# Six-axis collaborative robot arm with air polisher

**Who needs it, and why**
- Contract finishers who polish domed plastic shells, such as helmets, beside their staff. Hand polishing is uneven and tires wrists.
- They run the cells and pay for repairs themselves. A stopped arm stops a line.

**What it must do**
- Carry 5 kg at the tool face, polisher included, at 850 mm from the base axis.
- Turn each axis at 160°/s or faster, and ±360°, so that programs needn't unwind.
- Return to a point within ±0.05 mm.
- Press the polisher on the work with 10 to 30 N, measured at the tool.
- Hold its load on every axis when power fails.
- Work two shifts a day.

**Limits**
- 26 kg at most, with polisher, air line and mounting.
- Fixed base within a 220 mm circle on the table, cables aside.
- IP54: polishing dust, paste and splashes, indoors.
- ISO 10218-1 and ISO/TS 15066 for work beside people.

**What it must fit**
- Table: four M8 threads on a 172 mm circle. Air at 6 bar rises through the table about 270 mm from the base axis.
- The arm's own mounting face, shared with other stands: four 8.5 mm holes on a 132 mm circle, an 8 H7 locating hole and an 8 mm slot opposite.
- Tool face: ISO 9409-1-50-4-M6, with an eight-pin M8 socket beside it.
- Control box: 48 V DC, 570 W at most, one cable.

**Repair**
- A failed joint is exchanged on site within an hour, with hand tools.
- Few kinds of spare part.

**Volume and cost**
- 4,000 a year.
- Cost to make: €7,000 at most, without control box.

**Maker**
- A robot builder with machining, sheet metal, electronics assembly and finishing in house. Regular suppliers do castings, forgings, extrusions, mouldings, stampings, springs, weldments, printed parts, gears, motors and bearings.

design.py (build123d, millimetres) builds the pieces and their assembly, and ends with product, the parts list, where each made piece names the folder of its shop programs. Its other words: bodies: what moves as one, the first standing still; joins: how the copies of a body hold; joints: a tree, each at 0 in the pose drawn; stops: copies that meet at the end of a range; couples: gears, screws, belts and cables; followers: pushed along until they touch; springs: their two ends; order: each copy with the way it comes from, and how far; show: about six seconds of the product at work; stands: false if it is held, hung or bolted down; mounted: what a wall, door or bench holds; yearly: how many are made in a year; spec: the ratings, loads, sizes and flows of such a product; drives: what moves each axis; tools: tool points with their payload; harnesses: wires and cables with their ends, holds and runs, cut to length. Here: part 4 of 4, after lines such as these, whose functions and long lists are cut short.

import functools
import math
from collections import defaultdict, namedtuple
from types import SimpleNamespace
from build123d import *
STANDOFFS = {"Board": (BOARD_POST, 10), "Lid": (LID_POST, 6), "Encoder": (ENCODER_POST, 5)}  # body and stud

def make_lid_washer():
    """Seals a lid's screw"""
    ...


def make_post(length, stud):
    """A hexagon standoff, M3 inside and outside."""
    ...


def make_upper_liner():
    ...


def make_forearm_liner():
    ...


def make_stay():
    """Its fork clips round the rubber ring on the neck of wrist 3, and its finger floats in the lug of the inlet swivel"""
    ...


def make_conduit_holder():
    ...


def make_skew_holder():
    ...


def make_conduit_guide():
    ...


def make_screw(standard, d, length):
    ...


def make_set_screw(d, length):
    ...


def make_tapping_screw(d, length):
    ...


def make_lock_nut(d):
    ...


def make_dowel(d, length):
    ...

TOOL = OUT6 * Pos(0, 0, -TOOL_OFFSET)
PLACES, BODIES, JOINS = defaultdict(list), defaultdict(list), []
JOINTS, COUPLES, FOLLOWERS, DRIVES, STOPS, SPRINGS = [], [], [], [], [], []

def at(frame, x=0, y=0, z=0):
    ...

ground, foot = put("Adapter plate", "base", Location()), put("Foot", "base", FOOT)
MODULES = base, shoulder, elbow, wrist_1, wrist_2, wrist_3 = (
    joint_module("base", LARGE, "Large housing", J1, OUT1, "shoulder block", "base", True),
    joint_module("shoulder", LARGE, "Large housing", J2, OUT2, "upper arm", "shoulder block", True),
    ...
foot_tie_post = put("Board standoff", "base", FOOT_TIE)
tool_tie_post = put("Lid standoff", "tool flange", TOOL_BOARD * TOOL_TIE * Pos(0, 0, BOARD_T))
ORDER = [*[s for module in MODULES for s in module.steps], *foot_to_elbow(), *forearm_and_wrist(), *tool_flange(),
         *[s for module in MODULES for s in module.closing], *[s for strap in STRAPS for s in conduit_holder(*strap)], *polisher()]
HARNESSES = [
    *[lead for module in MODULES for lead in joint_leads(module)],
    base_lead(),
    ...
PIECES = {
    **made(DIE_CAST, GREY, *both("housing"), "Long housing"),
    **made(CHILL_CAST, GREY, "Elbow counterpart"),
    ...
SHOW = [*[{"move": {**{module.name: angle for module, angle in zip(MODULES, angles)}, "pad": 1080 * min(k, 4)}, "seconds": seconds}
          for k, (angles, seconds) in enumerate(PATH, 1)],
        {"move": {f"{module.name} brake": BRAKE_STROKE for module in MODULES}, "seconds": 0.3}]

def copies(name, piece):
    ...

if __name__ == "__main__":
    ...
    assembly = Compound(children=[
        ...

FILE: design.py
        *copies("Stay", make_stay()),  # Stay
        *copies("Upper liner", make_upper_liner()),  # Upper liner
        *copies("Forearm liner", make_forearm_liner()),  # Forearm liner
        *copies("Conduit holder", make_conduit_holder()),  # Conduit holder
        *copies("Skew holder", make_skew_holder()),  # Skew holder
        *copies("Conduit guide", make_conduit_guide()),  # Conduit guide
        *copies("Board standoff", make_post(*STANDOFFS["Board"])),  # Board standoff
        *copies("Lid standoff", make_post(*STANDOFFS["Lid"])),  # Lid standoff
        *copies("Encoder standoff", make_post(*STANDOFFS["Encoder"])),  # Encoder standoff
        *copies("Screw M2x5", make_screw("ISO4762", 2, 5)),  # Screw M2x5
        *copies("Screw M3x12", make_screw("ISO4762", 3, 12)),  # Screw M3x12
        *copies("Screw M3x20", make_screw("ISO4762", 3, 20)),  # Screw M3x20
        *copies("Screw M3x25", make_screw("ISO4762", 3, 25)),  # Screw M3x25
        *copies("Screw M4x16", make_screw("ISO4762", 4, 16)),  # Screw M4x16
        *copies("Screw M4x25", make_screw("ISO4762", 4, 25)),  # Screw M4x25
        *copies("Screw M4x30", make_screw("ISO4762", 4, 30)),  # Screw M4x30
        *copies("Screw M5x10", make_screw("ISO4762", 5, 10)),  # Screw M5x10
        *copies("Screw M5x16", make_screw("ISO4762", 5, 16)),  # Screw M5x16
        *copies("Screw M5x20", make_screw("ISO4762", 5, 20)),  # Screw M5x20
        *copies("Screw M5x25", make_screw("ISO4762", 5, 25)),  # Screw M5x25
        *copies("Screw M6x16", make_screw("ISO4762", 6, 16)),  # Screw M6x16
        *copies("Screw M8x35", make_screw("ISO4762", 8, 35)),  # Screw M8x35
        *copies("Button screw M3x5", make_screw("ISO7380", 3, 5)),  # Button screw M3x5
        *copies("Button screw M3x6", make_screw("ISO7380", 3, 6)),  # Button screw M3x6
        *copies("Button screw M3x8", make_screw("ISO7380", 3, 8)),  # Button screw M3x8
        *copies("Countersunk screw M5x16", make_screw("ISO10642", 5, 16)),  # Countersunk screw M5x16
        *copies("Countersunk screw M3x10", make_screw("ISO10642", 3, 10)),  # Countersunk screw M3x10
        *copies("Set screw M2x2.5", make_set_screw(2, 2.5)),  # Set screw M2x2.5
        *copies("Tapping screw 2.2x6.5", make_tapping_screw(2.2, 6.5)),  # Tapping screw 2.2x6.5
        *copies("Lock nut M3", make_lock_nut(3)),  # Lock nut M3
        *copies("Lock nut M4", make_lock_nut(4)),  # Lock nut M4
        *copies("Lock nut M5", make_lock_nut(5)),  # Lock nut M5
        *copies("Lid washer", make_lid_washer()),  # Lid washer
        *copies("Dowel 3x8", make_dowel(3, 8)),  # Dowel 3x8
        *copies("Dowel 4x6", make_dowel(4, 6)),  # Dowel 4x6
        *copies("Dowel 4x10", make_dowel(4, 10)),  # Dowel 4x10
        *copies("Dowel 6x12", make_dowel(6, 12)),  # Dowel 6x12
        *copies("Dowel 8x16", make_dowel(8, 16)),  # Dowel 8x16
    ])

product = {
    "name": "Six-axis collaborative robot arm with polisher",
    "yearly": 4000,
    "pieces": PIECES, "bodies": BODIES, "joins": JOINS, "joints": JOINTS, "couples": COUPLES, "followers": FOLLOWERS, "drives": DRIVES,
    "stops": STOPS, "springs": SPRINGS, "harnesses": HARNESSES, "order": ORDER, "show": SHOW,
    "tools": [{"on": "Tool plate-1", "at": at(TOOL), "payload_kg": 5}],  # the bare arm's; the polisher takes its share of it
    "stands": False, "mounted": ["Adapter plate-1"],  # by four M8 bolts that belong to the table
    # 20.6 kg of arm, with its cable to the control box; the 2.9 kg of plate, polisher, conduit and holders are an estimate
    "spec": {"grams": 23500, "volts": 48, "watts": 570, "ip": 54, "mates": [["Tool plate-1", "PCD 50"], ["Foot-1", "PCD 132"]]},
}
